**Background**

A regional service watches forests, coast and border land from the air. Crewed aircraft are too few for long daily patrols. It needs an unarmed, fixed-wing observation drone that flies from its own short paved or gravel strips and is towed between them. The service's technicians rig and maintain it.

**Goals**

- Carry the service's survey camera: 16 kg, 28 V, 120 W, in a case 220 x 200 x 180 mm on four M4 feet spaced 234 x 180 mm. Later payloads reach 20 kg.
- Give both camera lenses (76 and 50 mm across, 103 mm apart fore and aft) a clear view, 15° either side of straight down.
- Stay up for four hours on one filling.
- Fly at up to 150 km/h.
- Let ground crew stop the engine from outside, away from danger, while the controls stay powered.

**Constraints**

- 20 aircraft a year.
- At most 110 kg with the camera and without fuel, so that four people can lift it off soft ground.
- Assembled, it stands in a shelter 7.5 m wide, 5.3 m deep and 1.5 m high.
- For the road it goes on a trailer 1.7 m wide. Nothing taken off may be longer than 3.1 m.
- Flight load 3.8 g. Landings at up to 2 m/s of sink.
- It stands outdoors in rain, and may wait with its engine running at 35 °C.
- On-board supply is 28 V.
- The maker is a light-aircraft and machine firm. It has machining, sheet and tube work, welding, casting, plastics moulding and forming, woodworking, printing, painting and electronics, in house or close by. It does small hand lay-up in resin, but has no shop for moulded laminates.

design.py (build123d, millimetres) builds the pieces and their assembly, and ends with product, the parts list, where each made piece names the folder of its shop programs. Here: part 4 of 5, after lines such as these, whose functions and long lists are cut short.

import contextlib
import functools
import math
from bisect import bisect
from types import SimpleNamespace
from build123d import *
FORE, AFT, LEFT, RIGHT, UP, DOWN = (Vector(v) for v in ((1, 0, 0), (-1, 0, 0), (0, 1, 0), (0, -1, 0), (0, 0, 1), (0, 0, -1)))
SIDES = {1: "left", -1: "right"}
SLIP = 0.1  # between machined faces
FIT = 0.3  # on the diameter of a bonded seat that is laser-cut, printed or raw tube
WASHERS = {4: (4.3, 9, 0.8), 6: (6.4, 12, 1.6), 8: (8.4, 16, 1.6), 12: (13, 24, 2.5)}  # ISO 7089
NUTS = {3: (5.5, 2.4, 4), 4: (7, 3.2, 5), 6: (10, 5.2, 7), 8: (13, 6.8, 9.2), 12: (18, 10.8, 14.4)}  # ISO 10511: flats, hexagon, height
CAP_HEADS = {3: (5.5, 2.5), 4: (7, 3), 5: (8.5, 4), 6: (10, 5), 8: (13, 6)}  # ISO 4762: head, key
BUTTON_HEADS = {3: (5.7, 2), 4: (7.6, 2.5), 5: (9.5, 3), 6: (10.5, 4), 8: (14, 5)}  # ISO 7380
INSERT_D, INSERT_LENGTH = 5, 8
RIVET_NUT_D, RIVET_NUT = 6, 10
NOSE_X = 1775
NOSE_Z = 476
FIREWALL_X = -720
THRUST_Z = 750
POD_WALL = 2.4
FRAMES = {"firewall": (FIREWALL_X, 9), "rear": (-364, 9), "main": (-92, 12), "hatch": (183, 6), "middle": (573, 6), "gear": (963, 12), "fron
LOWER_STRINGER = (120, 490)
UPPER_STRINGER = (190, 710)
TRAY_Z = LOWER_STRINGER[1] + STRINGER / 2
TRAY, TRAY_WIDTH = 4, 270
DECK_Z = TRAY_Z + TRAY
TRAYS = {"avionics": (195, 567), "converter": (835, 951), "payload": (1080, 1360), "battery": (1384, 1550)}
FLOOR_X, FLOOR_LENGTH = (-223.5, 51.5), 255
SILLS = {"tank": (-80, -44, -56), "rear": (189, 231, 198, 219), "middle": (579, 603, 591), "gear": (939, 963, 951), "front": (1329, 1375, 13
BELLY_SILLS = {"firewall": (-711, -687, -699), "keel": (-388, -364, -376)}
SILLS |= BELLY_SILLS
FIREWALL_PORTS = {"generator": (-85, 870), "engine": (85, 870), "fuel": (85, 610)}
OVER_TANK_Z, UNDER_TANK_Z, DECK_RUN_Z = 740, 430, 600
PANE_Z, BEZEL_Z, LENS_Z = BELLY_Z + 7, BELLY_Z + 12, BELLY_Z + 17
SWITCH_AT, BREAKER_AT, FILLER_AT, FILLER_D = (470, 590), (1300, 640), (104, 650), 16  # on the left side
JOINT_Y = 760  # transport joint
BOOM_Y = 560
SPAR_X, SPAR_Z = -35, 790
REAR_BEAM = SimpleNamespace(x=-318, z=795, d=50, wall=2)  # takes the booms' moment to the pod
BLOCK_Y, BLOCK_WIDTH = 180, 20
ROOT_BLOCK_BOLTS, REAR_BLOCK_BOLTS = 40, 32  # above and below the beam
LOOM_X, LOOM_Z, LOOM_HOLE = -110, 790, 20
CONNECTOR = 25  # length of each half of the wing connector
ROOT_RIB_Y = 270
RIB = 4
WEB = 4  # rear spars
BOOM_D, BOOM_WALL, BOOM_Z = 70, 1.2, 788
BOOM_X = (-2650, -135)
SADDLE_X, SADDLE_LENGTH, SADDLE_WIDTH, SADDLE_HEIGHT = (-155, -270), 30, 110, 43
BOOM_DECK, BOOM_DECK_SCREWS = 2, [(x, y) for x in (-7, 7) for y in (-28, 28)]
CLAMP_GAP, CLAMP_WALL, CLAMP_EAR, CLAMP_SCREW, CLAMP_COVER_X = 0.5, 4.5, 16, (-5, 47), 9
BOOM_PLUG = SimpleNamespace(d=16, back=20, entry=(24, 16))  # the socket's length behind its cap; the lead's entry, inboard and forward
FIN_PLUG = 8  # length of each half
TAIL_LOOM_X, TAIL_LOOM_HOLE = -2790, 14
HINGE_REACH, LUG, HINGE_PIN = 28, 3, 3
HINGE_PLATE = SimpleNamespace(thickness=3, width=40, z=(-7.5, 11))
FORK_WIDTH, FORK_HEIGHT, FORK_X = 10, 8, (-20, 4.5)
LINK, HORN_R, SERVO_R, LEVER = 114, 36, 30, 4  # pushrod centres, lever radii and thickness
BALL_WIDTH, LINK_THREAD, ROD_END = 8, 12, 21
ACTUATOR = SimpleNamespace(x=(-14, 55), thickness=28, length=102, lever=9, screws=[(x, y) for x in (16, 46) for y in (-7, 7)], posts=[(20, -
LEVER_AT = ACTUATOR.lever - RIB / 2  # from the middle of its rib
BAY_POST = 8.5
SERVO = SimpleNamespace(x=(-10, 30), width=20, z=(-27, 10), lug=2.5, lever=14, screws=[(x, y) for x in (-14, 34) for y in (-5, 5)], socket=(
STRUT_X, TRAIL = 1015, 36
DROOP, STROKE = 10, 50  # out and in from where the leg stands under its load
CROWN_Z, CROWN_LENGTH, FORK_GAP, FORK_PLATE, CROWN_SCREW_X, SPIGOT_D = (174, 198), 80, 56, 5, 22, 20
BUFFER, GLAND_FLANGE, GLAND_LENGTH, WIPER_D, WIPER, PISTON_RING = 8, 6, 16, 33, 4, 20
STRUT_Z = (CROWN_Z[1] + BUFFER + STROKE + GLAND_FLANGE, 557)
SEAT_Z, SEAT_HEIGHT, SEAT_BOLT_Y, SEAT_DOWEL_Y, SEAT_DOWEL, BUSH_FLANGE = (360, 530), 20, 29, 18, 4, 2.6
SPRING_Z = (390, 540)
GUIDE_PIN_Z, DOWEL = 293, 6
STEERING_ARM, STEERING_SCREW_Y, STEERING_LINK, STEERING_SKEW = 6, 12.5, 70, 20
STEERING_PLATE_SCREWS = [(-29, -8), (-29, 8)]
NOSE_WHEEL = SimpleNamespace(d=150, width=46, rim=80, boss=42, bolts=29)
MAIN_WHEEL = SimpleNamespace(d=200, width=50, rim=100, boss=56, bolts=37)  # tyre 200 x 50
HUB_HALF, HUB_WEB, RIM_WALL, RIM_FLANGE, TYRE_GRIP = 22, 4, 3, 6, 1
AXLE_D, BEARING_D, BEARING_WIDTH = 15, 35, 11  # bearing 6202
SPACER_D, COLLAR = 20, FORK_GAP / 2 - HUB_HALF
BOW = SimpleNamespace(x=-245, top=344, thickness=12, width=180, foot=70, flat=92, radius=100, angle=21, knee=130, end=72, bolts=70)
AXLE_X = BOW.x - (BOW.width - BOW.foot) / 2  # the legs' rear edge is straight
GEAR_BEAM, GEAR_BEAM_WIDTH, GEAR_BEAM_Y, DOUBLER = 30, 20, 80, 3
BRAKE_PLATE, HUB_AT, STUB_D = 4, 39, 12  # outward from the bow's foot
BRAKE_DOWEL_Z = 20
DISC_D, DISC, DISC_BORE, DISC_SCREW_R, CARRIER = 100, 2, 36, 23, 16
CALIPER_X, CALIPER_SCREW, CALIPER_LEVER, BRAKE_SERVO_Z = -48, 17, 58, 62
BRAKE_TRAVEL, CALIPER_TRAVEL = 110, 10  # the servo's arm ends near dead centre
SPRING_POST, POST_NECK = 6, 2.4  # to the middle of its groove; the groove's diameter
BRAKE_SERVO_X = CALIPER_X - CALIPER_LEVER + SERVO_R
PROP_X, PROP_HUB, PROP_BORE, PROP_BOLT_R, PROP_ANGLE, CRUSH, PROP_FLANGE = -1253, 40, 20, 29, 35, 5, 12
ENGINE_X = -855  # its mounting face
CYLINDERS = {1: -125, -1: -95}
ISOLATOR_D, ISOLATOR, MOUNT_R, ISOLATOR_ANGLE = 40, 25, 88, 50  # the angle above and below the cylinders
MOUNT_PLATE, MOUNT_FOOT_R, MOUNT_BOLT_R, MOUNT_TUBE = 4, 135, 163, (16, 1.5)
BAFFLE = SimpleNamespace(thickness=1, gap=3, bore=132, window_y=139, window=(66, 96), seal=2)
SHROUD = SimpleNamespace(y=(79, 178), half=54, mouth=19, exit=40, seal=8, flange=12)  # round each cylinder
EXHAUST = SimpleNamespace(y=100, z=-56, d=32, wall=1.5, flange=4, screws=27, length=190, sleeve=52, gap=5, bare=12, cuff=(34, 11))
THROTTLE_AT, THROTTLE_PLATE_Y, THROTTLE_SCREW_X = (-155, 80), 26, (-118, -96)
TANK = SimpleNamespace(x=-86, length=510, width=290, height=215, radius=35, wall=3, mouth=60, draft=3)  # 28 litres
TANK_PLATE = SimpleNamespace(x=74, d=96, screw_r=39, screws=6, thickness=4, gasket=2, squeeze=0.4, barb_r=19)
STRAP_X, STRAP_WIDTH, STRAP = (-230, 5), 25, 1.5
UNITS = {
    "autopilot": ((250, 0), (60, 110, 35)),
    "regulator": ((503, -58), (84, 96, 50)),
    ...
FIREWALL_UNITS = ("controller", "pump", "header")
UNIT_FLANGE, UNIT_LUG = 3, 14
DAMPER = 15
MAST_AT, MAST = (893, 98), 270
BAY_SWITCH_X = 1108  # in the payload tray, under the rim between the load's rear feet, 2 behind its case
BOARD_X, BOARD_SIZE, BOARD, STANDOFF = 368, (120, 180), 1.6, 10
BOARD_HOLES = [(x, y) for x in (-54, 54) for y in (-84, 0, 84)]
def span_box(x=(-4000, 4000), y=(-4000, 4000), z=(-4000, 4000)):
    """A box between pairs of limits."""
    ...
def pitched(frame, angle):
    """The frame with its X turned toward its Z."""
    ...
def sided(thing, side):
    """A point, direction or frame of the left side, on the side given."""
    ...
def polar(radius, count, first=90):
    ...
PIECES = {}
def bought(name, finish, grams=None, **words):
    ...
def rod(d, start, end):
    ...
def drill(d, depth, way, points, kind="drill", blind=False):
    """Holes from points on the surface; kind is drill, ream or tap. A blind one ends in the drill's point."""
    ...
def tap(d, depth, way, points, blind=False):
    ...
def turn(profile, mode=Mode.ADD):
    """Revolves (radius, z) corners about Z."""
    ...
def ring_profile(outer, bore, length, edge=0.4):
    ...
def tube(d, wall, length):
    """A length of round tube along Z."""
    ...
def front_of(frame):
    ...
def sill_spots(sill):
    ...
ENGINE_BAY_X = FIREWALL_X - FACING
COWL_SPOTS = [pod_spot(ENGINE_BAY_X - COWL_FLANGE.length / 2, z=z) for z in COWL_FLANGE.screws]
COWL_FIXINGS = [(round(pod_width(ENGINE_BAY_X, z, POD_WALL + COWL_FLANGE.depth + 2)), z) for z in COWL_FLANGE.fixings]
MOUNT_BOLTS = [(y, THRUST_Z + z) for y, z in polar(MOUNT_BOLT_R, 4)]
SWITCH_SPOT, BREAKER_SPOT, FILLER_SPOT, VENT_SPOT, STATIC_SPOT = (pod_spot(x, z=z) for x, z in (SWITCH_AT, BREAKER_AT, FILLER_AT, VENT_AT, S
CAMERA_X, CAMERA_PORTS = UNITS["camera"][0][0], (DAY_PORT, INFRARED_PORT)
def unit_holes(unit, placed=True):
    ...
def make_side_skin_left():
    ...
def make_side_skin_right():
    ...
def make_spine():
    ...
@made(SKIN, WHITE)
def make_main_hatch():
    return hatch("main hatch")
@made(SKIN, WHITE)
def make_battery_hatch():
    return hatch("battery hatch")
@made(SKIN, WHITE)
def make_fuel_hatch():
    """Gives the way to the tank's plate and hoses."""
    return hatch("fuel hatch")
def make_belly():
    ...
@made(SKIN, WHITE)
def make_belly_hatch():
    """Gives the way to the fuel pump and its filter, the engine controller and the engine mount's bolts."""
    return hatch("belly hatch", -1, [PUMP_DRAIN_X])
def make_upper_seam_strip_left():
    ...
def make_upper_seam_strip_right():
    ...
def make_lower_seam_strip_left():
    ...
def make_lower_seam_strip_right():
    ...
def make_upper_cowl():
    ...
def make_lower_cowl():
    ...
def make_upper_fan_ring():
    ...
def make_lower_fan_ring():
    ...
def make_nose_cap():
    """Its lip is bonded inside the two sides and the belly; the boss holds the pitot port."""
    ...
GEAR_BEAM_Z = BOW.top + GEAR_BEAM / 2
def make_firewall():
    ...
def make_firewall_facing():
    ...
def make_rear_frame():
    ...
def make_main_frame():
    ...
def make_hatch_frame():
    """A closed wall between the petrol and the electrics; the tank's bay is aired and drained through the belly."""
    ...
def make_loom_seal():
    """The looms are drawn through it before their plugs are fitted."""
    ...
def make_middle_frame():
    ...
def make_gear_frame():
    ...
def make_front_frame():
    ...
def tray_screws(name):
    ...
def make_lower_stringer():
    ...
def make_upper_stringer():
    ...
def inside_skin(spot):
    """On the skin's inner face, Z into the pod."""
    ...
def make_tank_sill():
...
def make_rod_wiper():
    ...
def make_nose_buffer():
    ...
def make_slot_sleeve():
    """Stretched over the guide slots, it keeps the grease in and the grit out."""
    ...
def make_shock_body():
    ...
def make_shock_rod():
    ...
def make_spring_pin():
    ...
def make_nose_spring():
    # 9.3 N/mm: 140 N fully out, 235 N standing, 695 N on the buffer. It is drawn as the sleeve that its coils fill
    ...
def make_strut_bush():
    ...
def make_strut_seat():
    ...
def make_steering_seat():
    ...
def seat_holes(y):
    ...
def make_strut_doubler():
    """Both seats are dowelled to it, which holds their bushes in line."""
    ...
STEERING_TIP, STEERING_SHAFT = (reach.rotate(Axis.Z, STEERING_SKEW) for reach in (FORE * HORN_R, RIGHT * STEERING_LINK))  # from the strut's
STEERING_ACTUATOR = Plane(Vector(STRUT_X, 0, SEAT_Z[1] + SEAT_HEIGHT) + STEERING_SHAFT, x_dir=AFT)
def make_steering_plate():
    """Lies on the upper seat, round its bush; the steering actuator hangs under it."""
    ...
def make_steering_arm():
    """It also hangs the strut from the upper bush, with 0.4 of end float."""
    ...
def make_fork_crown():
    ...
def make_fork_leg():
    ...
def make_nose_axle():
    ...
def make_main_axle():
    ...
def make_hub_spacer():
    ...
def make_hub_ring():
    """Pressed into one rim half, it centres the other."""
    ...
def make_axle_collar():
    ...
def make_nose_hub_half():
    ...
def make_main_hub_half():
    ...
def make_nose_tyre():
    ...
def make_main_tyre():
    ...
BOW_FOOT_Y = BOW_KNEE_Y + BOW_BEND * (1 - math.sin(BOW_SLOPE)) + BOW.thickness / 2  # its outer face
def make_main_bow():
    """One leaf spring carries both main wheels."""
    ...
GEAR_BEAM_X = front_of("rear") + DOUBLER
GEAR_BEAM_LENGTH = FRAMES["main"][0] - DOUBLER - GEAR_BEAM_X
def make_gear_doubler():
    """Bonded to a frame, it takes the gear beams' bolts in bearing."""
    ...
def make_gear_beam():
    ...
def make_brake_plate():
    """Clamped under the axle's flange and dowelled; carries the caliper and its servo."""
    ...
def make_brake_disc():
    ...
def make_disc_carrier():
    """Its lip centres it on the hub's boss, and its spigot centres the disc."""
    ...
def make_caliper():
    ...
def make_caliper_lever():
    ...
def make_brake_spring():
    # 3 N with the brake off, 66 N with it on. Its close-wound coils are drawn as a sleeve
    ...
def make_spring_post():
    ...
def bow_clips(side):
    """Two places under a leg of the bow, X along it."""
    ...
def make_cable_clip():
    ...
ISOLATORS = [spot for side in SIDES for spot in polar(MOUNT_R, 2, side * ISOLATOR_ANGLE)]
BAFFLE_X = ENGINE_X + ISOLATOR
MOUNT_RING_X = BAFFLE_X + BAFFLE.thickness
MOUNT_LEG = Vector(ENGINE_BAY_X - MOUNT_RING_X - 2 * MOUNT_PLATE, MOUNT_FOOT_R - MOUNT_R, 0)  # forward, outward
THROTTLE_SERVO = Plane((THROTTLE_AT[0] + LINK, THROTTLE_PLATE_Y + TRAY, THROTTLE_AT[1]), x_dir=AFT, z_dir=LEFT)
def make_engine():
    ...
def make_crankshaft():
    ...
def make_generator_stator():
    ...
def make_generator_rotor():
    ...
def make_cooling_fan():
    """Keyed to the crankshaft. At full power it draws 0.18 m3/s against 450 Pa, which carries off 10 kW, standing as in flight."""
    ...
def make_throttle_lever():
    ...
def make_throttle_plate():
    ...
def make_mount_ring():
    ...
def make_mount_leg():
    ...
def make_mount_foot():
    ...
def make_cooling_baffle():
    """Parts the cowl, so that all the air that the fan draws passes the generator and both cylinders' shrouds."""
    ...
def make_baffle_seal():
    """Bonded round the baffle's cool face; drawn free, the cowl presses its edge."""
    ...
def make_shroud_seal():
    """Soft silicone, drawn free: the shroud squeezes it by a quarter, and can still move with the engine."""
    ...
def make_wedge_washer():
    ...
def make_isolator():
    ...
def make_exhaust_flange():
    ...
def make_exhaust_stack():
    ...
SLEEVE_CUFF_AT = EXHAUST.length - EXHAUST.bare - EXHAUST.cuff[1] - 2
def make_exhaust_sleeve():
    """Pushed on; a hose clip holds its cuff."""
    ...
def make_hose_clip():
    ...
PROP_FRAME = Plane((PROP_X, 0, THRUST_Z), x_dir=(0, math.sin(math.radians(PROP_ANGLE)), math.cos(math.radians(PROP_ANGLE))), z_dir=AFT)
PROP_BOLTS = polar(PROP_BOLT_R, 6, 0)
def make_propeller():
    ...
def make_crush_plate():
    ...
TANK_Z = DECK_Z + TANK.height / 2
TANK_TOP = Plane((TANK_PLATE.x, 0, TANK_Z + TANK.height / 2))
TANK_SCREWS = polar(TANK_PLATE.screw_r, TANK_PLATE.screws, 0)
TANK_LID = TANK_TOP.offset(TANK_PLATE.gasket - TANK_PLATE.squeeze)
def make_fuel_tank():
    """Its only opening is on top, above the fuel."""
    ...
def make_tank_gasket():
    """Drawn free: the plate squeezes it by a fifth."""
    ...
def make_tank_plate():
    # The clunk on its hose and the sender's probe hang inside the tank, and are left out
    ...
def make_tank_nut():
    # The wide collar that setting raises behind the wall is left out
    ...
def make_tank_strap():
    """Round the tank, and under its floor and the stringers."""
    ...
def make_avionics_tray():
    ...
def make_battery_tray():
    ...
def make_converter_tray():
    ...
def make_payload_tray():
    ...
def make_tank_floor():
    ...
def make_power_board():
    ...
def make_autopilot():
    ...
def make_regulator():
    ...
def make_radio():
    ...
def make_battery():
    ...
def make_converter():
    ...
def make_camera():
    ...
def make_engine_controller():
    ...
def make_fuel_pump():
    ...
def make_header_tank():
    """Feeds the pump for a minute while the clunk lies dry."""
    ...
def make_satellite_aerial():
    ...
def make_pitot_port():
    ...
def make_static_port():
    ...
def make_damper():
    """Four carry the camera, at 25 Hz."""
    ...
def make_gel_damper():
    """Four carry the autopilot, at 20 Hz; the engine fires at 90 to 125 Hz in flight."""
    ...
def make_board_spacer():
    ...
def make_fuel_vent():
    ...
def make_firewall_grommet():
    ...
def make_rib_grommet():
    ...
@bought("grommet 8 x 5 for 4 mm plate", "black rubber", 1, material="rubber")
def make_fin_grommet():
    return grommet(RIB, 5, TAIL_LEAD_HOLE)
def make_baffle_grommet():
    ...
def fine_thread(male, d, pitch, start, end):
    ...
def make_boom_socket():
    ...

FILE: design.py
@bought("angled plug M12 with coupling nut, keyed, 4 poles 5 A", "black plastic", 16, threads=fine_thread(False, 12, 1, 2, 10.5))
def make_boom_plug():
    r, (reach, height) = BOOM_PLUG.d / 2, BOOM_PLUG.entry
    with BuildPart() as part:
        turn([(6, 2), (r, 2), (r, height + 6), (0, height + 6), (0, 10.5), (6, 10.5)])
        add(rod(10, (0, 0, height), (reach, 0, height)))
    return part.part


def fin_connector_half():
    with BuildPart() as part:
        add(rod(TAIL_LOOM_HOLE - FIT, (0, 0, 0), (0, 0, FIN_PLUG)))
    return part.part


@bought("blind-mate fin socket, keyed, 4 sprung poles 3 A", "black plastic", 3)
def make_fin_socket():
    return fin_connector_half()


@bought("blind-mate tailplane plug, keyed, 4 poles 3 A", "black plastic", 3)
def make_tailplane_plug():
    return fin_connector_half()


def connector_half():
    with BuildPart() as part:
        turn([(0, 0), (LOOM_HOLE / 2 - SLIP, 0), (LOOM_HOLE / 2 - SLIP, 5), (14, 5), (14, 7), (8, 7), (8, CONNECTOR), (0, CONNECTOR)])
    return part.part


@bought("blind-mate wing socket, keyed, 8 poles 5 A, its insert floating 1 mm and 5 degrees on guide pins", "black plastic", 20)
def make_wing_socket():
    return connector_half()


@bought("blind-mate wing plug, keyed, 8 poles 5 A", "black plastic", 20)
def make_wing_plug():
    return connector_half()


@bought("sealed locking toggle switch 28 V 5 A, bush M6 x 0.75", "stainless steel", 8, threads=fine_thread(True, 6, 0.75, 0, 8))
def make_ignition_switch():
    with BuildPart() as part:
        turn([(0, 0), (3, 0), (3, 8), (1.35, 8), (1.65, 16.5), (0, 17.7)])
        add([span_box((-6.5, 6.5), (-4, 4), (-10, 0)), span_box((-5, 5), (-0.4, 0.4), (-15.5, -10))])
    return part.part


@bought("sealed plunger switch 28 V 1 A, travel 6, bush M6 x 0.75", "stainless steel", 8, threads=fine_thread(True, 6, 0.75, 0, 8))
def make_bay_switch():
    """Drawn as the load holds it down, halfway through its travel."""
    with BuildPart() as part:
        turn([(0, 0), (3, 0), (3, 8), (1.5, 8), (1.5, TRAY + DAMPER), (0, TRAY + DAMPER)])
        add([span_box((-6.5, 6.5), (-4, 4), (-10, 0)), span_box((-5, 5), (-0.4, 0.4), (-15, -10))])
    return part.part


@bought("panel nut M6 x 0.75", "stainless steel", 1, threads=fine_thread(False, 6, 0.75, 0, 2.5))
def make_switch_nut():
    with BuildPart() as part:
        hexagon(10, 0, 2.5)
        drill(6, 2.5, UP, [(0, 0, 0)])
    return part.part


@bought("push-pull circuit breaker 28 V 35 A, bush M12 x 0.75", "black plastic", 30, threads=fine_thread(True, 12, 0.75, 0, 8))
def make_master_breaker():
    with BuildPart() as part:
        turn([(0, -2), (7.5, -2), (7.5, 0), (6, 0), (6, 8), (3.5, 8), (3.5, 12), (5, 13), (5, 15), (0, 15)])
        add(span_box((-10, 10), (-7.5, 7.5), (-34, -2)))
    return part.part


@bought("panel nut M12 x 0.75", "stainless steel", 2, threads=fine_thread(False, 12, 0.75, 0, 2.5))
def make_breaker_nut():
    with BuildPart() as part:
        hexagon(16, 0, 2.5)
        drill(12, 2.5, UP, [(0, 0, 0)])
    return part.part


@bought("flush self-sealing fuel filler 16 with hose barb 8 and earth tag", "aluminium", 22)
def make_fuel_filler():
    r = FILLER_D / 2
    with BuildPart() as part:
        turn([(0, -6), (r - 3, -6), (r - 3, POD_WALL), (r, POD_WALL), (r, 0), (r + 5, -0.2), (r + 5, -2), (r, -2), (r, -16), (4, -16), (4, -30), (0, -30)])
    return part.part


# ======== Standard parts
@bought("BEARING 6202", "steel")
def make_bearing_inner():
    with BuildPart() as part:
        tube(21.4, (21.4 - AXLE_D) / 2, BEARING_WIDTH)
    return part.part


@bought("BEARING 6202", "steel")
def make_bearing_outer():
    with BuildPart() as part:
        turn(ring_profile(BEARING_D, 21.5, BEARING_WIDTH, 0.3))
    return part.part


@bought("INSERT M4x8", "brass")
def make_insert():
    with BuildPart() as part:
        tube(INSERT_D, 0.5, -INSERT_LENGTH)
    return part.part


@bought("flush knurled blind rivet nut M4 x 10", "stainless steel", 1)
def make_rivet_nut():
    # The collar that setting raises behind the wall is left out
    with BuildPart() as part:
        add(rod(RIVET_NUT_D + 0.04, (0, 0, 0), (0, 0, -RIVET_NUT)))
        tap(4, RIVET_NUT, DOWN, [(0, 0, 0)])
    return part.part

def standard(title, name):
    """Enters each size of a standard part in the list as it is first asked for."""

    def family(make):
        @functools.cache
        def sized(*sizes):
            built = functools.cache(lambda: make(*sizes))
            built.title, built.sizes = title.format(*sizes), sizes
            PIECES[built.title] = (built, {"bought": name.format(*sizes), "finish": "stainless steel"})
            return built

        return sized

    return family


def hexagon(flats, z, height, mode=Mode.ADD):
    with BuildSketch(Plane.XY.offset(z)) as plan:
        RegularPolygon(flats / 2, 6, major_radius=False)
    extrude(plan.sketch, height, mode=mode)


def shank(d, length):
    return [(0, -length), (0.39 * d, -length), (d / 2, 0.11 * d - length), (d / 2, 0)]


@standard("Cap screw M{}x{}", "ISO4762 M{}x{}")
def cap_screw(d, length):
    head, key = CAP_HEADS[d]
    with BuildPart() as part:
        turn([*shank(d, length), (head / 2, 0), (head / 2, 0.9 * d), (0.45 * head, d), (0, d)])
        hexagon(key, d, -0.55 * d, Mode.SUBTRACT)
    return part.part


@standard("Button screw M{}x{}", "ISO7380 M{}x{}")
def button_screw(d, length):
    head, key = BUTTON_HEADS[d]
    with BuildPart() as part:
        with BuildSketch(Plane.XZ):
            with BuildLine():
                Polyline((0.2 * head, 0.55 * d), (0, 0.55 * d), *shank(d, length), (head / 2, 0), (head / 2, 0.08 * d))
                ThreePointArc((head / 2, 0.08 * d), (0.38 * head, 0.36 * d), (0.2 * head, 0.55 * d))
            make_face()
        revolve(axis=Axis.Z)
        hexagon(key, 0.55 * d, -0.33 * d, Mode.SUBTRACT)
    return part.part


@standard("Lock nut M{}", "ISO10511 M{}")
def lock_nut(d):
    flats, body, height = NUTS[d]
    with BuildPart() as part:
        hexagon(flats, 0, body)
        turn([(0, body), (0.47 * flats, body), (0.4 * flats, height), (0, height)])
        add(rod(d, (0, 0, 0), (0, 0, height)), mode=Mode.SUBTRACT)
    return part.part


@standard("Jam nut M{}", "ISO4035 M{}")
def jam_nut(d):
    with BuildPart() as part:
        hexagon(NUTS[d][0], 0, d / 2)
        add(rod(d, (0, 0, 0), (0, 0, d / 2)), mode=Mode.SUBTRACT)
    return part.part


@standard("Washer M{}", "ISO7089 M{}")
def washer(d):
    bore, outside, thickness = WASHERS[d]
    with BuildPart() as part:
        tube(outside, (outside - bore) / 2, thickness)
    return part.part


@standard("Dowel {}x{}", "ISO2338 {}x{}")
def dowel(d, length):
    with BuildPart() as part:
        turn([(0, 0), (0.4 * d, 0), (d / 2, 0.1 * d), (d / 2, length - 0.1 * d), (0.4 * d, length), (0, length)])
    return part.part


@standard("Pushrod M{}x{}", "ROD M{}x{}")
def pushrod(d, length):
    with BuildPart() as part:
        turn([*shank(d, length), (0, 0)])
    return part.part


# ======== Putting it together. Each call places a copy, and notes its body, its joins and its step.
AIRFRAME = "airframe"
PLACES, BODIES, BENCHES = {}, {AIRFRAME: []}, [[]]
JOINS, JOINTS, LOOPS, DRIVES, STOPS, SPRINGS, WHEELS = [], [], [], [], [], [], []


def put(make, place=Plane.XY, come=None, body=AIRFRAME, also=False, **joins):
    """come: the move that takes it out again, a list of such moves, or how it is made in place; also: in the step before."""
    places = PLACES.setdefault(make.title, [])
    places.append(place.location if isinstance(place, Plane) else place)
    name = f"{make.title}-{len(places)}"
    BODIES.setdefault(body, []).append(name)
    JOINS.extend([name, other, kind] for kind, others in joins.items() for other in ([others] if isinstance(others, str) else others))
    if also:
        BENCHES[-1][-1]["put"].append(name)
    else:
        BENCHES[-1].append({"put": [name], **way_in(come)})
    return name


def way_in(come):
    if isinstance(come, Vector):
        return {"from": come.normalized(), "travel": round(come.length)}
    return {} if come is None else {"in_place": come} if isinstance(come, str) else {"path": come}


@contextlib.contextmanager
def group(name, come):
    """What is put inside is built aside, and fitted as one."""
    BENCHES.append([])
    yield
    built = BENCHES.pop()
    BENCHES[-1] += [{"group": name, "steps": built}, {"put": [f"@{name}"], **way_in(come)}]


def put_all(make, points, outward, travel, body=AIRFRAME, **joins):
    return [put(make, Plane(point, z_dir=outward), outward * travel, body, index > 0, **joins) for index, point in enumerate(points)]


def fasten(make, points, outward, body=AIRFRAME, washers=False, beyond=5):
    """Screws or nuts that bear at the points."""
    d, *length = make.sizes
    if washers:
        put_all(washer(d), points, outward, 25, body)
    return put_all(make, [Vector(point) + outward * WASHERS[d][2] if washers else point for point in points], outward, sum(length) + beyond if length else 22, body)


def joint(name, on, at, axis, span=None, kind="hinge", **words):
    JOINTS.append({"name": name, "type": kind, "on": on, "moves": name, "at": at, "axis": axis, **({"range": list(span)} if span else {}), **words})


def drive(name, by, rated, peak, speed):
    DRIVES.append({"joint": name, "by": by, "rated": rated, "peak": peak, "speed": speed})


def spanwise(x, y, z, side=1):
    """For a tube along the span, its cross holes entering from below."""
    return sided(Plane((x, y, z), x_dir=UP, z_dir=LEFT), side)


def fit_pushrod(lever_body, body, start, end, axis, come=None, bolt=12):
    """A rod with two ball ends, from a lever's tip to a horn's; both points lie on the faces that take the balls."""
    name, way, length = f"{body} rod", (end - start).normalized(), round((end - start).length) - 2 * LINK_THREAD
    centres = [point + axis * BALL_WIDTH / 2 for point in (start, end)]
    with group(name, come or axis * 20):
        put(pushrod(4, length), Plane(centres[1] - way * LINK_THREAD, z_dir=way), body=name)
        for centre, inward, owner in zip(centres, (way, -way), (lever_body, body)):
            frame = Plane(centre, x_dir=inward, z_dir=axis)
            put(jam_nut(4), Plane(centre + inward * ROD_END, x_dir=frame.y_dir, z_dir=inward), inward * -20, name)
            put(make_rod_end, frame, inward * -20, name)
            put(make_rod_end_ball, frame, body=owner, also=True)
    for point, owner in ((start, lever_body), (end, body)):
        fasten(cap_screw(3, bolt), [point + axis * BALL_WIDTH], axis, owner)
    joint(name, lever_body, centres[0], axis)
    LOOPS.append({"between": [name, body], "at": centres[1], "axis": axis})


def fit_servo(name, frame, arm, span=None):
    pair = [put(make_servo, frame, frame.z_dir * 40)]
    fasten(cap_screw(3, 8), [frame.from_local_coords((x, y, SERVO.lug)) for x, y in SERVO.screws], frame.z_dir)
    pair.append(put(make_servo_arm, Plane(frame.origin, x_dir=arm, z_dir=frame.z_dir), frame.z_dir * 30, name))
    joint(name, AIRFRAME, frame.origin + frame.z_dir * 3, frame.z_dir, span)
    return pair


def unit_frame(unit):
    x, y = UNITS[unit][0]
    if unit in FIREWALL_UNITS:
        return Plane((front_of("firewall"), x, y), x_dir=LEFT, z_dir=FORE)
    return Plane((x, y, DECK_Z + DAMPER * (unit in ("autopilot", "camera"))))


def fit_unit(unit, make):
    frame = unit_frame(unit)
    feet = [frame.from_local_coords(hole) for hole in unit_holes(unit, placed=False)]
    on_firewall = frame.z_dir == FORE
    if frame.origin.Z > DECK_Z and not on_firewall:
        put_all(make_damper if unit == "camera" else make_gel_damper, [foot + DOWN * DAMPER for foot in feet], UP, 20)
    put(make, frame, frame.z_dir * (100 if on_firewall else 450))
    fasten(cap_screw(4, 20 if on_firewall else 8), [foot + frame.z_dir * UNIT_FLANGE for foot in feet], frame.z_dir)
    if on_firewall:
        fasten(lock_nut(4), [(ENGINE_BAY_X, foot.Y, foot.Z) for foot in feet], AFT)


def build_frames():
    """Frames on stringers, with the tank between them and the wing's beams across them."""
    frames = {"main": put(make_main_frame, Pos(FRAMES["main"][0], 0, 0))}
    beam_ends = [(side * GEAR_BEAM_Y, GEAR_BEAM_Z) for side in SIDES]
    put(make_gear_doubler, Pos(GEAR_BEAM_X + GEAR_BEAM_LENGTH, 0, GEAR_BEAM_Z), AFT * 20, glue=frames["main"])
    for y, z in beam_ends:
        put(make_gear_beam, Pos(GEAR_BEAM_X, y, z), AFT * 50)
    fasten(cap_screw(8, 30), [(front_of("main"), y, z) for y, z in beam_ends], FORE, washers=True)
    with group("rear frame", AFT * 50):
        frames["rear"] = put(make_rear_frame, Pos(FRAMES["rear"][0], 0, 0))
        put(make_gear_doubler, Pos(front_of("rear"), 0, GEAR_BEAM_Z), FORE * 20, glue=frames["rear"])
    fasten(cap_screw(8, 30), [(FRAMES["rear"][0], y, z) for y, z in beam_ends], AFT, washers=True)
    beams = []
    for frame, block, beam, x, z, half, screw, bolts in (
        ("main", make_root_block, make_centre_spar, SPAR_X, SPAR_Z, CENTRE_HALF, cap_screw(8, 30), ROOT_BLOCK_BOLTS),
        ("rear", make_rear_block, make_rear_beam, REAR_BEAM.x, REAR_BEAM.z, REAR_BEAM_HALF, cap_screw(6, 20), REAR_BLOCK_BOLTS),
    ):
        blocks = [put(block, Plane((x, side * BLOCK_Y - BLOCK_WIDTH / 2, z), x_dir=FORE, z_dir=LEFT), UP * 250) for side in SIDES]
        fasten(screw, [(FRAMES[frame][0], side * BLOCK_Y, z + k * bolts) for side in SIDES for k in SIDES], AFT, washers=True)
        beams.append(put(beam, spanwise(x, -half, z), LEFT * 1100, glue=blocks))
    lower, upper = (
        [put(make, Pos(FIREWALL_X, side * y, z), FORE * 2400, glue=list(frames.values())) for side in SIDES]
        for make, (y, z) in ((make_lower_stringer, LOWER_STRINGER), (make_upper_stringer, UPPER_STRINGER))
    )
    floors = [put(make_tank_floor, Pos(x, 0, TRAY_Z), UP * 200, glue=lower) for x in FLOOR_X]
    with group("tank", FORE * 2000):
        tank = put(make_fuel_tank, Pos(TANK.x, 0, TANK_Z), rests=floors)
        put_all(make_tank_nut, [TANK_TOP.from_local_coords(screw) for screw in TANK_SCREWS], UP, 20, crimp=tank)
        put(make_tank_gasket, TANK_TOP, UP * 20)
        put(make_tank_plate, TANK_LID, UP * 20)
        fasten(cap_screw(4, 16), [TANK_LID.from_local_coords((x, y, TANK_PLATE.thickness)) for x, y in TANK_SCREWS], UP)
    for x in STRAP_X:
        put(make_tank_strap, Pos(x, 0, TANK_Z), "tied", tie=tank)  # drawn tight by its cam buckle
    for name, make in (("hatch", make_hatch_frame), ("middle", make_middle_frame), ("gear", make_gear_frame), ("front", make_front_frame)):
        frames[name] = put(make, Pos(FRAMES[name][0], 0, 0), FORE * 1450, glue=lower + upper * (name != "front"))
    put(make_loom_seal, Pos(front_of("hatch"), 0, OVER_TANK_Z), FORE * 20, glue=frames["hatch"])
    frames["firewall"] = put(make_firewall, Pos(FIREWALL_X, 0, 0), AFT * 50, glue=lower + upper)
    put(make_firewall_facing, Pos(ENGINE_BAY_X, 0, 0), AFT * 50, glue=frames["firewall"])
    for y, z in FIREWALL_PORTS.values():
        put(make_firewall_grommet, Plane((ENGINE_BAY_X, y, z), z_dir=FORE), AFT * 30, snap=frames["firewall"])
    return frames, beams


def fit_equipment():
    for name, make in zip(TRAYS, (make_avionics_tray, make_converter_tray, make_payload_tray, make_battery_tray)):
        for index, (x, y) in enumerate(tray_screws(name)):
            put(make_rivet_nut, Pos(x, y, TRAY_Z), UP * 20, also=index > 0, crimp=f"Lower stringer-{1 if y > 0 else 2}")
        put(make, come=UP * 450)
        fasten(cap_screw(4, 16), [(x, y, DECK_Z) for x, y in tray_screws(name)], UP)
    put(make_bay_switch, Pos(BAY_SWITCH_X, 0, TRAY_Z), DOWN * 60)
    put(make_switch_nut, Pos(BAY_SWITCH_X, 0, DECK_Z), UP * 30)
    posts = [Vector(BOARD_X + x, y, DECK_Z) for x, y in BOARD_HOLES]
    put_all(make_board_spacer, posts, UP, 20)
    put(make_power_board, Pos(BOARD_X, 0, DECK_Z + STANDOFF), UP * 450)
    fasten(cap_screw(3, 8), [post + UP * (STANDOFF + BOARD) for post in posts], UP)
    makers = (make_autopilot, make_regulator, make_radio, make_battery, make_converter, make_camera, make_engine_controller, make_fuel_pump, make_header_tank)
    for unit, make in zip(UNITS, makers):
        fit_unit(unit, make)
    put(make_satellite_aerial, Pos(*MAST_AT, DECK_Z), UP * 450)


def close_pod(frames):
    """Bonds the skins to the frames."""

    def fit_sill(name, make, holder):
        with group(f"{name} sill", (DOWN if name in BELLY_SILLS else UP) * 300):
            piece = put(make, glue=holder)
            for spot in sill_spots(name):
                put(make_insert, spot.offset(-POD_WALL - SLIP), spot.z_dir * 20, press=piece)
        return piece

    on = lambda *names: [frames[name] for name in names]
    forward = on("main", "hatch", "middle", "gear", "front")
    sills = [fit_sill(*each) for each in zip(SILLS, (make_tank_sill, make_rear_sill, make_middle_sill, make_gear_sill, make_front_sill), forward)]
    upper = [put(make, come=UP * 150, glue=on("rear", "main", "middle", "gear")) for make in (make_upper_seam_strip_left, make_upper_seam_strip_right)]
    lower = [put(make, come=DOWN * 150, glue=forward) for make in (make_lower_seam_strip_left, make_lower_seam_strip_right)]
    with group("belly", DOWN * 150):
        belly = put(make_belly, glue=forward + lower)
        bezel = put(make_window_bezel, come=UP * 100, glue=belly)
        for port, make in zip(CAMERA_PORTS, (make_window_glass, make_infrared_window)):
            put(make, Pos(CAMERA_X + port.x, 0, PANE_Z), UP * 100, glue=bezel)
    fit_sill("firewall", make_firewall_sill, frames["firewall"])
    fit_sill("keel", make_keel_sill, frames["rear"])
    with group("nose", UP * 400):
        nose = put(make_nose_cap, glue=belly)
        put(make_pitot_port, Plane((NOSE_X - 0.5, 0, NOSE_Z), z_dir=AFT), FORE * 70, glue=nose)
    fit_sill("nose", make_nose_sill, nose)
    with group("left side", LEFT * 700):
        skin = put(make_side_skin_left, glue=[nose, *frames.values(), upper[0], lower[0]])
        for spot, make, make_nut in ((SWITCH_SPOT, make_ignition_switch, make_switch_nut), (BREAKER_SPOT, make_master_breaker, make_breaker_nut)):
            put(make, spot.offset(-POD_WALL - 0.05), spot.z_dir * -150)
            put(make_nut, spot, spot.z_dir * 30)
        put(make_fuel_filler, FILLER_SPOT.offset(-POD_WALL - 0.05), FILLER_SPOT.z_dir * -150, glue=skin)
        for make, spot in ((make_fuel_vent, VENT_SPOT), (make_static_port, STATIC_SPOT)):
            put(make, inside_skin(spot), spot.z_dir * -150, glue=skin)
    with group("right side", RIGHT * 700):
        skin, port = put(make_side_skin_right, glue=[nose, *frames.values(), upper[1], lower[1]]), sided(inside_skin(STATIC_SPOT), -1)
        put(make_static_port, port, port.z_dir * 150, glue=skin)
    put(make_spine, come=UP * 150, glue=[sills[0], *on("rear", "main"), *upper])


def fit_wheel(name, frame, wheel, half, tyre, on):
    """Two rim halves with their bearings, bolted together inside the tyre."""
    joint(name, on, frame.origin, LEFT)
    axis = frame.z_dir

    def hub(side):
        own = Plane(frame.origin, x_dir=frame.x_dir * side, z_dir=axis * side)
        rim = put(half, own, body=name)
        put(make_bearing_outer, own.offset(HUB_HALF - BEARING_WIDTH), own.z_dir * 20, name, press=rim)
        put(make_bearing_inner, own.offset(HUB_HALF - BEARING_WIDTH), body=on, also=True)
        return rim

    inner = hub(-1)
    put(make_hub_ring, frame, axis * 30, name, press=inner)
    put(make_hub_spacer, frame.offset(BEARING_WIDTH - HUB_HALF), axis * 40, on)
    WHEELS.append([name, put(tyre, frame, axis * 60, name, press=inner)])  # the two rim halves also squeeze its beads
    with group(f"{name}, outer half", axis * 50):
        hub(1)
    fasten(cap_screw(4, 16), [frame.from_local_coords((x, y, HUB_WEB)) for x, y in polar(wheel.bolts, 3)], axis, name)
    fasten(lock_nut(4), [frame.from_local_coords((x, y, -HUB_WEB)) for x, y in polar(wheel.bolts, 3)], -axis, name)


def fit_strut_seats():
    """The steering head is built on the bench, and bolted to the gear frame as one."""
    face, deck = front_of("gear"), STEERING_ACTUATOR.origin.Z
    with group("steering head", FORE * 15):
        put(make_strut_doubler, Pos(face, 0, 0))
        for z, make in zip(SEAT_Z, (make_strut_seat, make_steering_seat)):
            with group(make.title.lower(), FORE * 15):
                seat = put(make, Pos(STRUT_X, 0, z))
                put_all(dowel(SEAT_DOWEL, 12), [(face + 12, side * SEAT_DOWEL_Y, z + SEAT_HEIGHT / 2) for side in SIDES], AFT, 20, press=seat)
                if make is make_strut_seat:
                    put(make_strut_bush, Pos(STRUT_X, 0, z), DOWN * 30, press=seat)
        put(make_steering_plate, Pos(STRUT_X, 0, deck), UP * 20)
        put(make_strut_bush, Plane((STRUT_X, 0, deck + RIB), z_dir=DOWN), UP * 30, press=seat)
        fasten(button_screw(5, 16), [(STRUT_X + x, y, deck + RIB) for x, y in STEERING_PLATE_SCREWS], UP)
        pair = [put(make_actuator, STEERING_ACTUATOR, FORE * 80), put(make_actuator_lever, Plane(STEERING_ACTUATOR.origin, x_dir=STEERING_TIP), body="steering lever", also=True)]
        fasten(button_screw(4, 12), [STEERING_ACTUATOR.from_local_coords((x, y, RIB)) for x, y in ACTUATOR.screws], UP)
    fasten(cap_screw(6, 30), [(FRAMES["gear"][0], y, z) for y, z in seat_holes(SEAT_BOLT_Y)], AFT, washers=True)
    joint("steering lever", AIRFRAME, STEERING_ACTUATOR.origin, UP)
    drive("nose steering", pair, 6, 11, 150)  # 1 to 1: it holds 165 N of side force at the tyre, and its clutch gives above 300 N


def fit_nose_gear():
    steering, leg, foot = "nose steering", "nose spring", Pos(STRUT_X, 0, 0)
    hub = Plane((STRUT_X - TRAIL, 0, NOSE_WHEEL.d / 2), x_dir=FORE, z_dir=LEFT)
    with group("nose leg", DOWN * 320):
        strut = put(make_nose_strut, foot, body=steering)
        spring = put(make_nose_spring, Pos(STRUT_X, 0, SPRING_Z[0]), DOWN * 290, steering)
        with group("piston", DOWN * 320):
            piston = put(make_nose_piston, foot, body=leg)
            put(make_piston_ring, Pos(STRUT_X, 0, PISTON_RING_Z), UP * 30, leg, press=piston)
            with group("gland", DOWN * 120):
                gland = put(make_strut_gland, Pos(STRUT_X, 0, STRUT_Z[0]), body=steering, press=strut)
                put(make_rod_wiper, Pos(STRUT_X, 0, STRUT_Z[0] - GLAND_FLANGE), DOWN * 20, steering, press=gland)
            buffer = put(make_nose_buffer, Pos(STRUT_X, 0, CROWN_Z[1]), DOWN * 40, leg, press=piston)
            crown = put(make_fork_crown, Pos(STRUT_X, 0, CROWN_Z[0]), DOWN * 40, leg, glue=piston)  # a slip fit, turned into line and pinned before its retaining compound sets
            put(make_spring_pin, Plane((STRUT_X, -20, sum(CROWN_Z) / 2), z_dir=LEFT), LEFT * 60, leg, press=[piston, crown])
            put(make_shock_body, Pos(STRUT_X, 0, SPRING_Z[0]), UP * 20, leg)
            put(make_shock_rod, Pos(STRUT_X, 0, SPRING_Z[1]), body=steering, also=True)
        fasten(lock_nut(6), [(STRUT_X, 0, STRUT_Z[1])], UP, steering)
        pin = put(dowel(DOWEL, 40), Plane((STRUT_X, -20, GUIDE_PIN_Z), z_dir=LEFT), LEFT * 60, leg, press=piston)
        put(make_slot_sleeve, Pos(STRUT_X, 0, GUIDE_SLOT[0] - 8), UP * 320, steering, press=strut)
        with group("nose fork", DOWN * 40):
            fit_wheel("nose wheel", hub, NOSE_WHEEL, make_nose_hub_half, make_nose_tyre, leg)
            put(make_nose_axle, hub.offset(-FORK_GAP / 2), RIGHT * 70, leg)
            put(make_axle_collar, hub.offset(HUB_HALF), LEFT * 20, leg)
            for side in SIDES:
                put(make_fork_leg, Pos(STRUT_X, side * (FORK_GAP + FORK_PLATE) / 2, 0), LEFT * side * 20, leg)
                fasten(button_screw(8, 16), [hub.origin + LEFT * side * (FORK_GAP / 2 + FORK_PLATE)], LEFT * side, leg)
        for side in SIDES:
            fasten(button_screw(6, 16), [(STRUT_X + k * CROWN_SCREW_X, side * (FORK_GAP / 2 + FORK_PLATE), sum(CROWN_Z) / 2) for k in SIDES], LEFT * side, leg)
    top = Vector(STRUT_X, 0, STRUT_Z[1] + STEERING_ARM)
    put(make_steering_arm, Pos(STRUT_X, 0, STRUT_Z[1]), UP * 400, steering)
    fasten(cap_screw(5, 16), [top + LEFT * side * STEERING_SCREW_Y for side in SIDES], UP, steering)
    joint(steering, AIRFRAME, (STRUT_X, 0, SEAT_Z[0] + SEAT_HEIGHT / 2), UP, (-30, 30))
    joint(leg, steering, (STRUT_X, 0, GUIDE_PIN_Z), UP, (-DROOP, STROKE), "slide")  # it runs out to its stop in flight
    fit_pushrod("steering lever", steering, top + STEERING_SHAFT + STEERING_TIP, top + STEERING_TIP, UP, UP * 400)
    STOPS.extend([{"joint": leg, "at": -DROOP, "between": [pin, strut]}, {"joint": leg, "at": STROKE, "between": [buffer, gland]}])
    SPRINGS.append({"copy": spring, "from": [steering, (STRUT_X, 0, SPRING_Z[1])], "to": [leg, (STRUT_X, 0, SPRING_Z[0])]})


def brake_servo_frame(side):
    return sided(Plane((AXLE_X + BRAKE_SERVO_X, BOW_FOOT_Y, MAIN_WHEEL.d / 2 + BRAKE_SERVO_Z), x_dir=FORE, z_dir=RIGHT), side)


def fit_main_gear():
    put(make_main_bow, Pos(BOW.x, 0, 0), DOWN * 60)
    fasten(cap_screw(8, 30), [(BOW.x + k * BOW.bolts, side * GEAR_BEAM_Y, BOW.top - BOW.thickness) for k in SIDES for side in SIDES], DOWN, washers=True)
    for side, hand in SIDES.items():
        out, wheel, brake, arm = LEFT * side, f"{hand} wheel", f"{hand} brake", f"{hand} caliper lever"
        foot = Plane((AXLE_X, side * BOW_FOOT_Y, MAIN_WHEEL.d / 2), x_dir=FORE, z_dir=out)
        pivot, bow = foot.origin + FORE * CALIPER_X, "Main bow-1"
        for clip in bow_clips(side):
            put(make_cable_clip, clip, clip.z_dir * 20, glue=bow)
        put(dowel(DOWEL, 16), Plane(foot.origin + UP * BRAKE_DOWEL_Z - out * BOW.thickness, z_dir=out), out * 30, press=bow)
        with group(f"{hand} wheel and brake", out * 60):
            with group(f"{hand} wheel with disc", None):
                fit_wheel(wheel, foot.offset(HUB_AT + HUB_HALF), MAIN_WHEEL, make_main_hub_half, make_main_tyre, AIRFRAME)
                disc = foot.offset(HUB_AT - CARRIER - DISC)
                put(make_disc_carrier, disc.offset(DISC), out * -30, wheel)
                put(make_brake_disc, disc, out * -30, wheel)
                fasten(cap_screw(4, 30), [disc.from_local_coords(point) for point in polar(DISC_SCREW_R, 3)], -out, wheel)
            put(make_main_axle, foot, out * -120)
            put(make_axle_collar, foot.offset(AXLE_NUT_AT - COLLAR), out * 30)
            fasten(lock_nut(12), [foot.origin + out * AXLE_NUT_AT], out, washers=True)
            put(make_brake_plate, Pos(foot.origin + out * BRAKE_PLATE / 2), out * -50)
            caliper = [put(make_caliper, Plane(pivot + out * BRAKE_PLATE, x_dir=FORE, z_dir=out), AFT * 90), put(make_caliper_lever, Plane(pivot, x_dir=AFT, z_dir=-out), body=arm, also=True)]
            fasten(cap_screw(5, 12), [pivot + UP * k * CALIPER_SCREW for k in SIDES], -out)
            drive(brake, fit_servo(brake, brake_servo_frame(side), AFT, sorted((0, -BRAKE_TRAVEL * side))), 1, 2.9, 400)
        fasten(lock_nut(12), [foot.origin - out * BOW.thickness], -out, washers=True)
        joint(arm, AIRFRAME, pivot + out * 10, LEFT, (0, CALIPER_TRAVEL), holds_by=caliper)  # the caliper's own return spring holds it open, until the servo pulls it through the brake spring
        seat = pivot + AFT * CALIPER_LEVER - out * (SERVO.lever + LEVER)
        for point, owner in ((seat, arm), (seat + UP * BRAKE_SERVO_Z, brake)):
            put(make_spring_post, Plane(point, z_dir=-out), out * -20, owner)
        tip = seat - out * SPRING_POST
        spring = put(make_brake_spring, Pos(tip), out * -40, brake)
        SPRINGS.append({"copy": spring, "from": [arm, tip], "to": [brake, tip + UP * BRAKE_SERVO_Z]})


ENGINE = Plane((ENGINE_X, 0, THRUST_Z))


def nuts_round_crank(make, points, outward, body=AIRFRAME):
    """Nuts or short screws that are brought in from the side."""
    for point in points:
        put(make, Plane(point, z_dir=outward), [outward * 20, Vector(0, point.Y, point.Z - THRUST_Z).normalized() * 400], body)


def fit_engine():
    ring_frame = Plane((MOUNT_RING_X, 0, THRUST_Z), x_dir=LEFT, z_dir=FORE)
    isolators = [ENGINE.from_local_coords((0, y, z)) for y, z in ISOLATORS]
    with group("engine mount", AFT * 50):  # TIG welded in a jig
        ring = put(make_mount_ring, ring_frame)
        for radial in (UP, RIGHT, DOWN, LEFT):
            along = (FORE * MOUNT_LEG.X + radial * MOUNT_LEG.Y).normalized()
            leg = put(make_mount_leg, Plane(ring_frame.origin + FORE * MOUNT_PLATE + radial * MOUNT_R, x_dir=radial * MOUNT_LEG.X - FORE * MOUNT_LEG.Y, z_dir=along), FORE * 120, weld=ring)
            put(make_mount_foot, Plane(Vector(ENGINE_BAY_X - MOUNT_PLATE, 0, THRUST_Z) + radial * MOUNT_BOLT_R, x_dir=radial, z_dir=FORE), FORE * 20, weld=leg)
        with group("baffle", AFT * 20):
            baffle = put(make_cooling_baffle, Pos(BAFFLE_X, 0, THRUST_Z))
            put(make_baffle_seal, Pos(MOUNT_RING_X, 0, THRUST_Z), FORE * 20, glue=baffle)
            for side in SIDES:
                put(make_shroud_seal, Pos(BAFFLE_X - SHROUD.seal, side * BAFFLE.window_y, THRUST_Z), AFT * 20, glue=baffle)
        for y, z in FIREWALL_PORTS.values():
            put(make_baffle_grommet, Plane((BAFFLE_X, y, z), z_dir=FORE), AFT * 30, snap=baffle)
        for point in isolators:
            put(make_isolator, Plane(point, z_dir=FORE), AFT * 20)
        fasten(cap_screw(8, 16), [(MOUNT_RING_X + MOUNT_PLATE, point.Y, point.Z) for point in isolators], FORE, washers=True)
    fasten(cap_screw(8, 30), [(front_of("firewall"), y, z) for y, z in MOUNT_BOLTS], FORE, washers=True)
    nuts_round_crank(lock_nut(8), [Vector(ENGINE_BAY_X - MOUNT_PLATE, y, z) for y, z in MOUNT_BOLTS], AFT)
    with group("engine", AFT * 80):
        engine, crank = put(make_engine, ENGINE), put(make_crankshaft, ENGINE, body="propeller", also=True)
        put(make_generator_stator, ENGINE, also=True)
        put(make_generator_rotor, ENGINE, body="propeller", also=True)
        put(make_cooling_fan, ENGINE, body="propeller", also=True)
        servo = Plane(ENGINE.location * THROTTLE_SERVO.location)
        shaft, idle = servo.origin + AFT * LINK, pitched(Plane.XY, 50).x_dir
        put(make_throttle_lever, Plane(shaft, x_dir=idle, z_dir=LEFT), body="throttle", also=True)
        put(make_throttle_plate, ENGINE, UP * 80)
        fasten(cap_screw(4, 12), [ENGINE.from_local_coords((x, THROTTLE_PLATE_Y + TRAY, THROTTLE_AT[1])) for x in THROTTLE_SCREW_X], LEFT)
        joint("throttle", AIRFRAME, shaft + RIGHT * THROTTLE_PLATE_Y, RIGHT, (0, 80))
        drive("throttle", fit_servo("throttle servo", servo, idle), 1, 2.9, 160)
        tip = idle * SERVO_R + LEFT * (SERVO.lever + LEVER)
        fit_pushrod("throttle servo", "throttle", servo.origin + tip, shaft + tip, LEFT)
        for side, x in CYLINDERS.items():
            port = ENGINE.from_local_coords((x, side * EXHAUST.y, EXHAUST.z - EXHAUST.flange))
            with group(f"{SIDES[side]} exhaust", DOWN * 10):  # TIG welded
                flange = put(make_exhaust_flange, Pos(port))
                stack = put(make_exhaust_stack, Plane(port, z_dir=DOWN), DOWN * 20, weld=flange)
            seats = [port + FORE * k * EXHAUST.screws for k in SIDES]
            put_all(make_wedge_washer, seats, DOWN, 20)
            fasten(cap_screw(6, 16), [seat + DOWN * 2 for seat in seats], DOWN)
            sleeve = Plane(port + DOWN * EXHAUST.bare, x_dir=AFT, z_dir=DOWN)
            put(make_hose_clip, sleeve.offset(SLEEVE_CUFF_AT + 1), DOWN * 20, clamp=put(make_exhaust_sleeve, sleeve, DOWN * EXHAUST.length, press=stack))
    nuts_round_crank(cap_screw(8, 16), [point + AFT * 8 for point in isolators], AFT)
    joint("propeller", AIRFRAME, ENGINE.origin + AFT * 200, AFT)
    drive("propeller", [engine, crank], 23, 24, 7500 * 6)
    for side, make in zip(SIDES, (make_cowl_flange_left, make_cowl_flange_right)):
        fixings = [Vector(ENGINE_BAY_X, side * y, z) for y, z in COWL_FIXINGS]
        with group(f"{SIDES[side]} cowl flange", LEFT * side * 150):
            flange = put(make)
            put_all(make_insert, fixings, FORE, 20, press=flange)
            for spot in (sided(spot, side) for spot in COWL_SPOTS):
                put(make_insert, spot.offset(-POD_WALL - SLIP), spot.z_dir * 20, press=flange)
        fasten(cap_screw(4, 16), [(front_of("firewall"), point.Y, point.Z) for point in fixings], FORE)


def fit_cowl_and_propeller():
    put(make_propeller, PROP_FRAME, AFT * 50, "propeller")
    put(make_crush_plate, PROP_FRAME.offset(PROP_HUB / 2), AFT * 20, "propeller")
    fasten(cap_screw(6, 65), [PROP_FRAME.from_local_coords((x, y, PROP_HUB / 2 + CRUSH)) for x, y in PROP_BOLTS], AFT, "propeller")
    nuts_round_crank(lock_nut(6), [PROP_FRAME.from_local_coords((x, y, -PROP_HUB / 2 - PROP_FLANGE)) for x, y in PROP_BOLTS], FORE, "propeller")
    for make, make_ring, way in ((make_lower_cowl, make_lower_fan_ring, DOWN * 400), (make_upper_cowl, make_upper_fan_ring, UP * 250)):
        with group(make.title.lower(), way):
            put(make_ring, come=-way, glue=put(make))
    for spot in (sided(spot, side) for side in SIDES for spot in COWL_SPOTS):
        fasten(button_screw(4, 10), [spot.origin], spot.z_dir)

def fit_centre_wing(side, spar, beam):
    """Ribs, boom clamps, boom and skins of one side."""
    out, hand = LEFT * side, SIDES[side]
    upper, lower, tape, cover = {
        1: (make_centre_upper_left, make_centre_lower_left, make_centre_nose_tape_left, make_boom_cover_left),
        -1: (make_centre_upper_right, make_centre_lower_right, make_centre_nose_tape_right, make_boom_cover_right),
    }[side]
    on_spar, on_beam = (make_spar_collar, SPAR_X, SPAR_Z, spar), (make_beam_collar, REAR_BEAM.x, REAR_BEAM.z, beam)

    def fit_collars(y, way, seats, *rib):
        """Slid along their tubes to the outboard (way 1) or inboard face of the rib at y; they cure with it."""
        face = side * (y + way * RIB / 2)
        return [put(make, Plane((x, face, z), x_dir=UP, z_dir=out * way), out * 550, glue=[carrier, *rib]) for make, x, z, carrier in seats]

    collars = fit_collars(ROOT_RIB_Y, -1, [on_spar])
    ribs = [put(make_root_rib, Pos(out * ROOT_RIB_Y), out * 550, glue=[spar, beam, *collars])]
    put(make_rib_grommet, spanwise(LOOM_X, ROOT_RIB_Y - RIB / 2, LOOM_Z, side), out * 30, snap=ribs[-1])
    fit_collars(ROOT_RIB_Y, 1, [on_spar, on_beam], ribs[-1])
    collars = fit_collars(BOOM_RIB_Y[0], -1, [on_spar, on_beam])
    with group(f"{hand} boom cradle", out * 300):
        ribs.append(put(make_inner_boom_rib, Pos(out * BOOM_RIB_Y[0]), glue=[spar, beam, *collars]))
        for x in SADDLE_X:
            put(make_boom_saddle, Pos(x, side * BOOM_Y, BOOM_Z), UP * 100)
        fasten(cap_screw(5, 16), [(x, side * (BOOM_RIB_Y[0] - RIB / 2), z) for x, z, _ in SADDLE_HOLES], -out)
        ribs.append(put(make_outer_boom_rib, Pos(out * BOOM_RIB_Y[1]), out * 30, glue=spar))
        fasten(cap_screw(5, 16), [(x, side * (BOOM_RIB_Y[1] + RIB / 2), z) for x, z, _ in SADDLE_HOLES], out)
        deck = Plane((0, side * BOOM_Y, BOOM_Z + SADDLE_HEIGHT))
        put(make_boom_deck, deck, UP * 30)
        fasten(button_screw(5, 10), [deck.from_local_coords((x, y, BOOM_DECK)) for x, y in BOOM_DECK_HOLES], UP)
        for rib, y, way in zip(ribs[1:], BOOM_RIB_Y, (-30, 30)):
            put(make_rib_grommet, spanwise(LOOM_X, y - RIB / 2, LOOM_Z, side), out * way, snap=rib)
    fit_collars(BOOM_RIB_Y[1], 1, [on_spar], ribs[-1])
    with group(f"{hand} joint rib", out * 60):
        ribs.append(put(make_joint_rib, Pos(out * JOINT_RIB_Y), glue=spar))
        put(make_wing_socket, Plane((LOOM_X, side * JOINT_Y, LOOM_Z), z_dir=-out), out * -20, glue=ribs[-1])
    close_shell(f"{hand} centre", (lower, Vector(0, side * 200, -200), ribs), (upper, UP * 250, ribs), tape)
    mouth = Plane((BOOM_X[1], side * BOOM_Y, BOOM_Z), x_dir=-out, z_dir=FORE)
    with group(f"{hand} boom", AFT * 500):
        boom = put(make_boom, Plane((BOOM_X[0], side * BOOM_Y, BOOM_Z), x_dir=UP, z_dir=FORE))
        put(make_boom_sleeve, Plane((BOOM_SLEEVE_X, side * BOOM_Y, BOOM_Z), x_dir=UP, z_dir=FORE), FORE * 220, glue=boom)
        cap = put(make_boom_cap, mouth.offset(-RIB), FORE * 20, glue=boom)
        put(make_boom_socket, mouth, FORE * 40, glue=cap)
    for x in SADDLE_X:
        with group(f"{hand} boom clamp {-x}", DOWN * 80):
            clamp = put(make_boom_clamp, Pos(x, side * BOOM_Y, BOOM_Z), clamp=boom)
            if x == SADDLE_X[0]:
                put(dowel(DOWEL, 12), Pos(x, side * BOOM_Y, BOOM_Z - BOOM_D / 2 - CLAMP_WALL), DOWN * 20, press=clamp)
        fasten(cap_screw(6, 30), [(x + CLAMP_SCREW[0], side * BOOM_Y + k * CLAMP_SCREW[1], BOOM_Z - CLAMP_GAP - CLAMP_EAR) for k in SIDES], DOWN, beyond=50)
    put(make_boom_plug, mouth, [FORE * 12, DOWN * 100])
    return boom, cover


def fit_hinges(surface, name, placed, holders):
    """Each lug is bonded into its mortise and its plates, lined up on a rod through their eyes."""
    for station, holder in zip(surface.hinges, holders):
        fixed = placed(surface.line.frame(station))
        faces = [(HINGE_REACH - HINGE_PLATE.thickness, -60)] + [(HINGE_REACH + WEB, 12)] * (station > surface.line.first)  # the fin's foot has a boss for the inner one
        plates = [put(make_hinge_plate, fixed.location * Pos(x, 0, 0), fixed.x_dir * way, glue=holder) for x, way in faces]
        put(make_hinge_lug, fixed, fixed.x_dir * -60, glue=[holder, *plates])
    joint(name, AIRFRAME, fixed.origin, -fixed.y_dir, [angle - surface.droop for angle in surface.travel])


def lever_frame(surface):
    """On the hinge, turned as lever and horn stand."""
    return surface.line.frame(surface.drive, surface.slope + surface.droop + surface.lean)


def fit_actuator(surface, name, placed):
    own = actuator_frame(surface)
    frame, arm = placed(own), placed(Plane(own.origin, x_dir=-lever_frame(surface).z_dir, z_dir=own.z_dir))
    pair = [put(make_actuator, frame, placed(surface.line.frame(surface.drive)).z_dir * -80), put(make_actuator_lever, arm, body=f"{name} lever", also=True)]
    fasten(button_screw(4, 12), [frame.from_local_coords((x, y, RIB)) for x, y in ACTUATOR.screws], frame.z_dir)
    joint(f"{name} lever", AIRFRAME, frame.origin, frame.z_dir)
    drive(name, pair, 6, 11, surface.speed)  # lever and horn make a parallelogram, 1 to 1


def fit_surface(surface, name, placed, make, make_horn):
    """The surface, with its forks and horn bonded in, is pinned to its lugs and linked to its actuator; it comes off the same way."""
    hinge, own = surface.line.frame(surface.span[0], surface.slope + surface.droop), surface_axis(surface, surface.span[0])
    frame, arm = placed(Plane(hinge.location * own.location.inverse())), lever_frame(surface)
    forks = [surface.line.frame(station, surface.slope + surface.droop) for station in surface.hinges]
    with group(name, frame.x_dir * -80):
        piece = put(make, frame, body=name)
        for index, fork in enumerate(map(placed, forks)):
            put(make_hinge_fork, fork, fork.z_dir * -40, name, index > 0, glue=piece)
        horn_frame = surface.line.frame(surface.drive, surface.slope + surface.droop)
        put(make_horn, placed(Plane(horn_frame.location * Pos(0, LEVER_AT + LEVER / 2, 0))), frame.z_dir * -40, name, glue=piece)
    heads = [placed(Plane(fork.origin + fork.y_dir * FORK_WIDTH / 2, x_dir=-fork.z_dir, z_dir=fork.y_dir)) for fork in forks]
    pins = [put(make_hinge_pin, head, [head.z_dir * 13, head.x_dir * -60], name, index > 0) for index, head in enumerate(heads)]
    for index, (head, pin) in enumerate(zip(heads, pins)):
        put(make_hinge_clip, head.offset(-CLIP_AT), head.x_dir * -60, name, index > 0, clamp=pin)
    reach = arm.z_dir * -HORN_R + arm.y_dir * (LEVER_AT + LEVER)
    start, end = (placed(Plane(point + reach, x_dir=arm.x_dir, z_dir=arm.y_dir)) for point in (actuator_frame(surface).origin + arm.y_dir * RIB / 2, arm.origin))
    fit_pushrod(f"{name} lever", name, start.origin, end.origin, end.z_dir, bolt=16)
    for seat, owner in ((start, f"{name} lever"), (end, name)):
        fasten(lock_nut(3), [seat.offset(-LEVER).origin], -end.z_dir, owner)


def fit_cover(surface, placed, make, place=Plane.XY):
    outward = actuator_frame(surface).y_dir
    seats = [placed(Plane(post + outward * BAY_POST, z_dir=outward)) for post in bay_posts(surface)]
    put(make, place, seats[0].z_dir * 40)
    fasten(button_screw(4, 16), [seat.origin for seat in seats], seats[0].z_dir)


def web_frame(line, station):
    frame = line.frame(station)
    return Plane(frame.origin + frame.x_dir * (HINGE_REACH + WEB / 2), x_dir=frame.x_dir, z_dir=frame.z_dir)


def close_shell(name, first, second, make_tape, place=Plane.XY):
    """Two skins, each (piece, way, what it is bonded to); the nose tape is laid in the first, and the second closes on it wet."""
    with group(f"{name} skin with tape", first[1]):
        skin = put(first[0], place, glue=first[2])
        tape = put(make_tape, place, AFT * 30 - first[1].normalized() * 10, glue=skin)
    put(second[0], place, second[1], glue=[*second[2], tape])
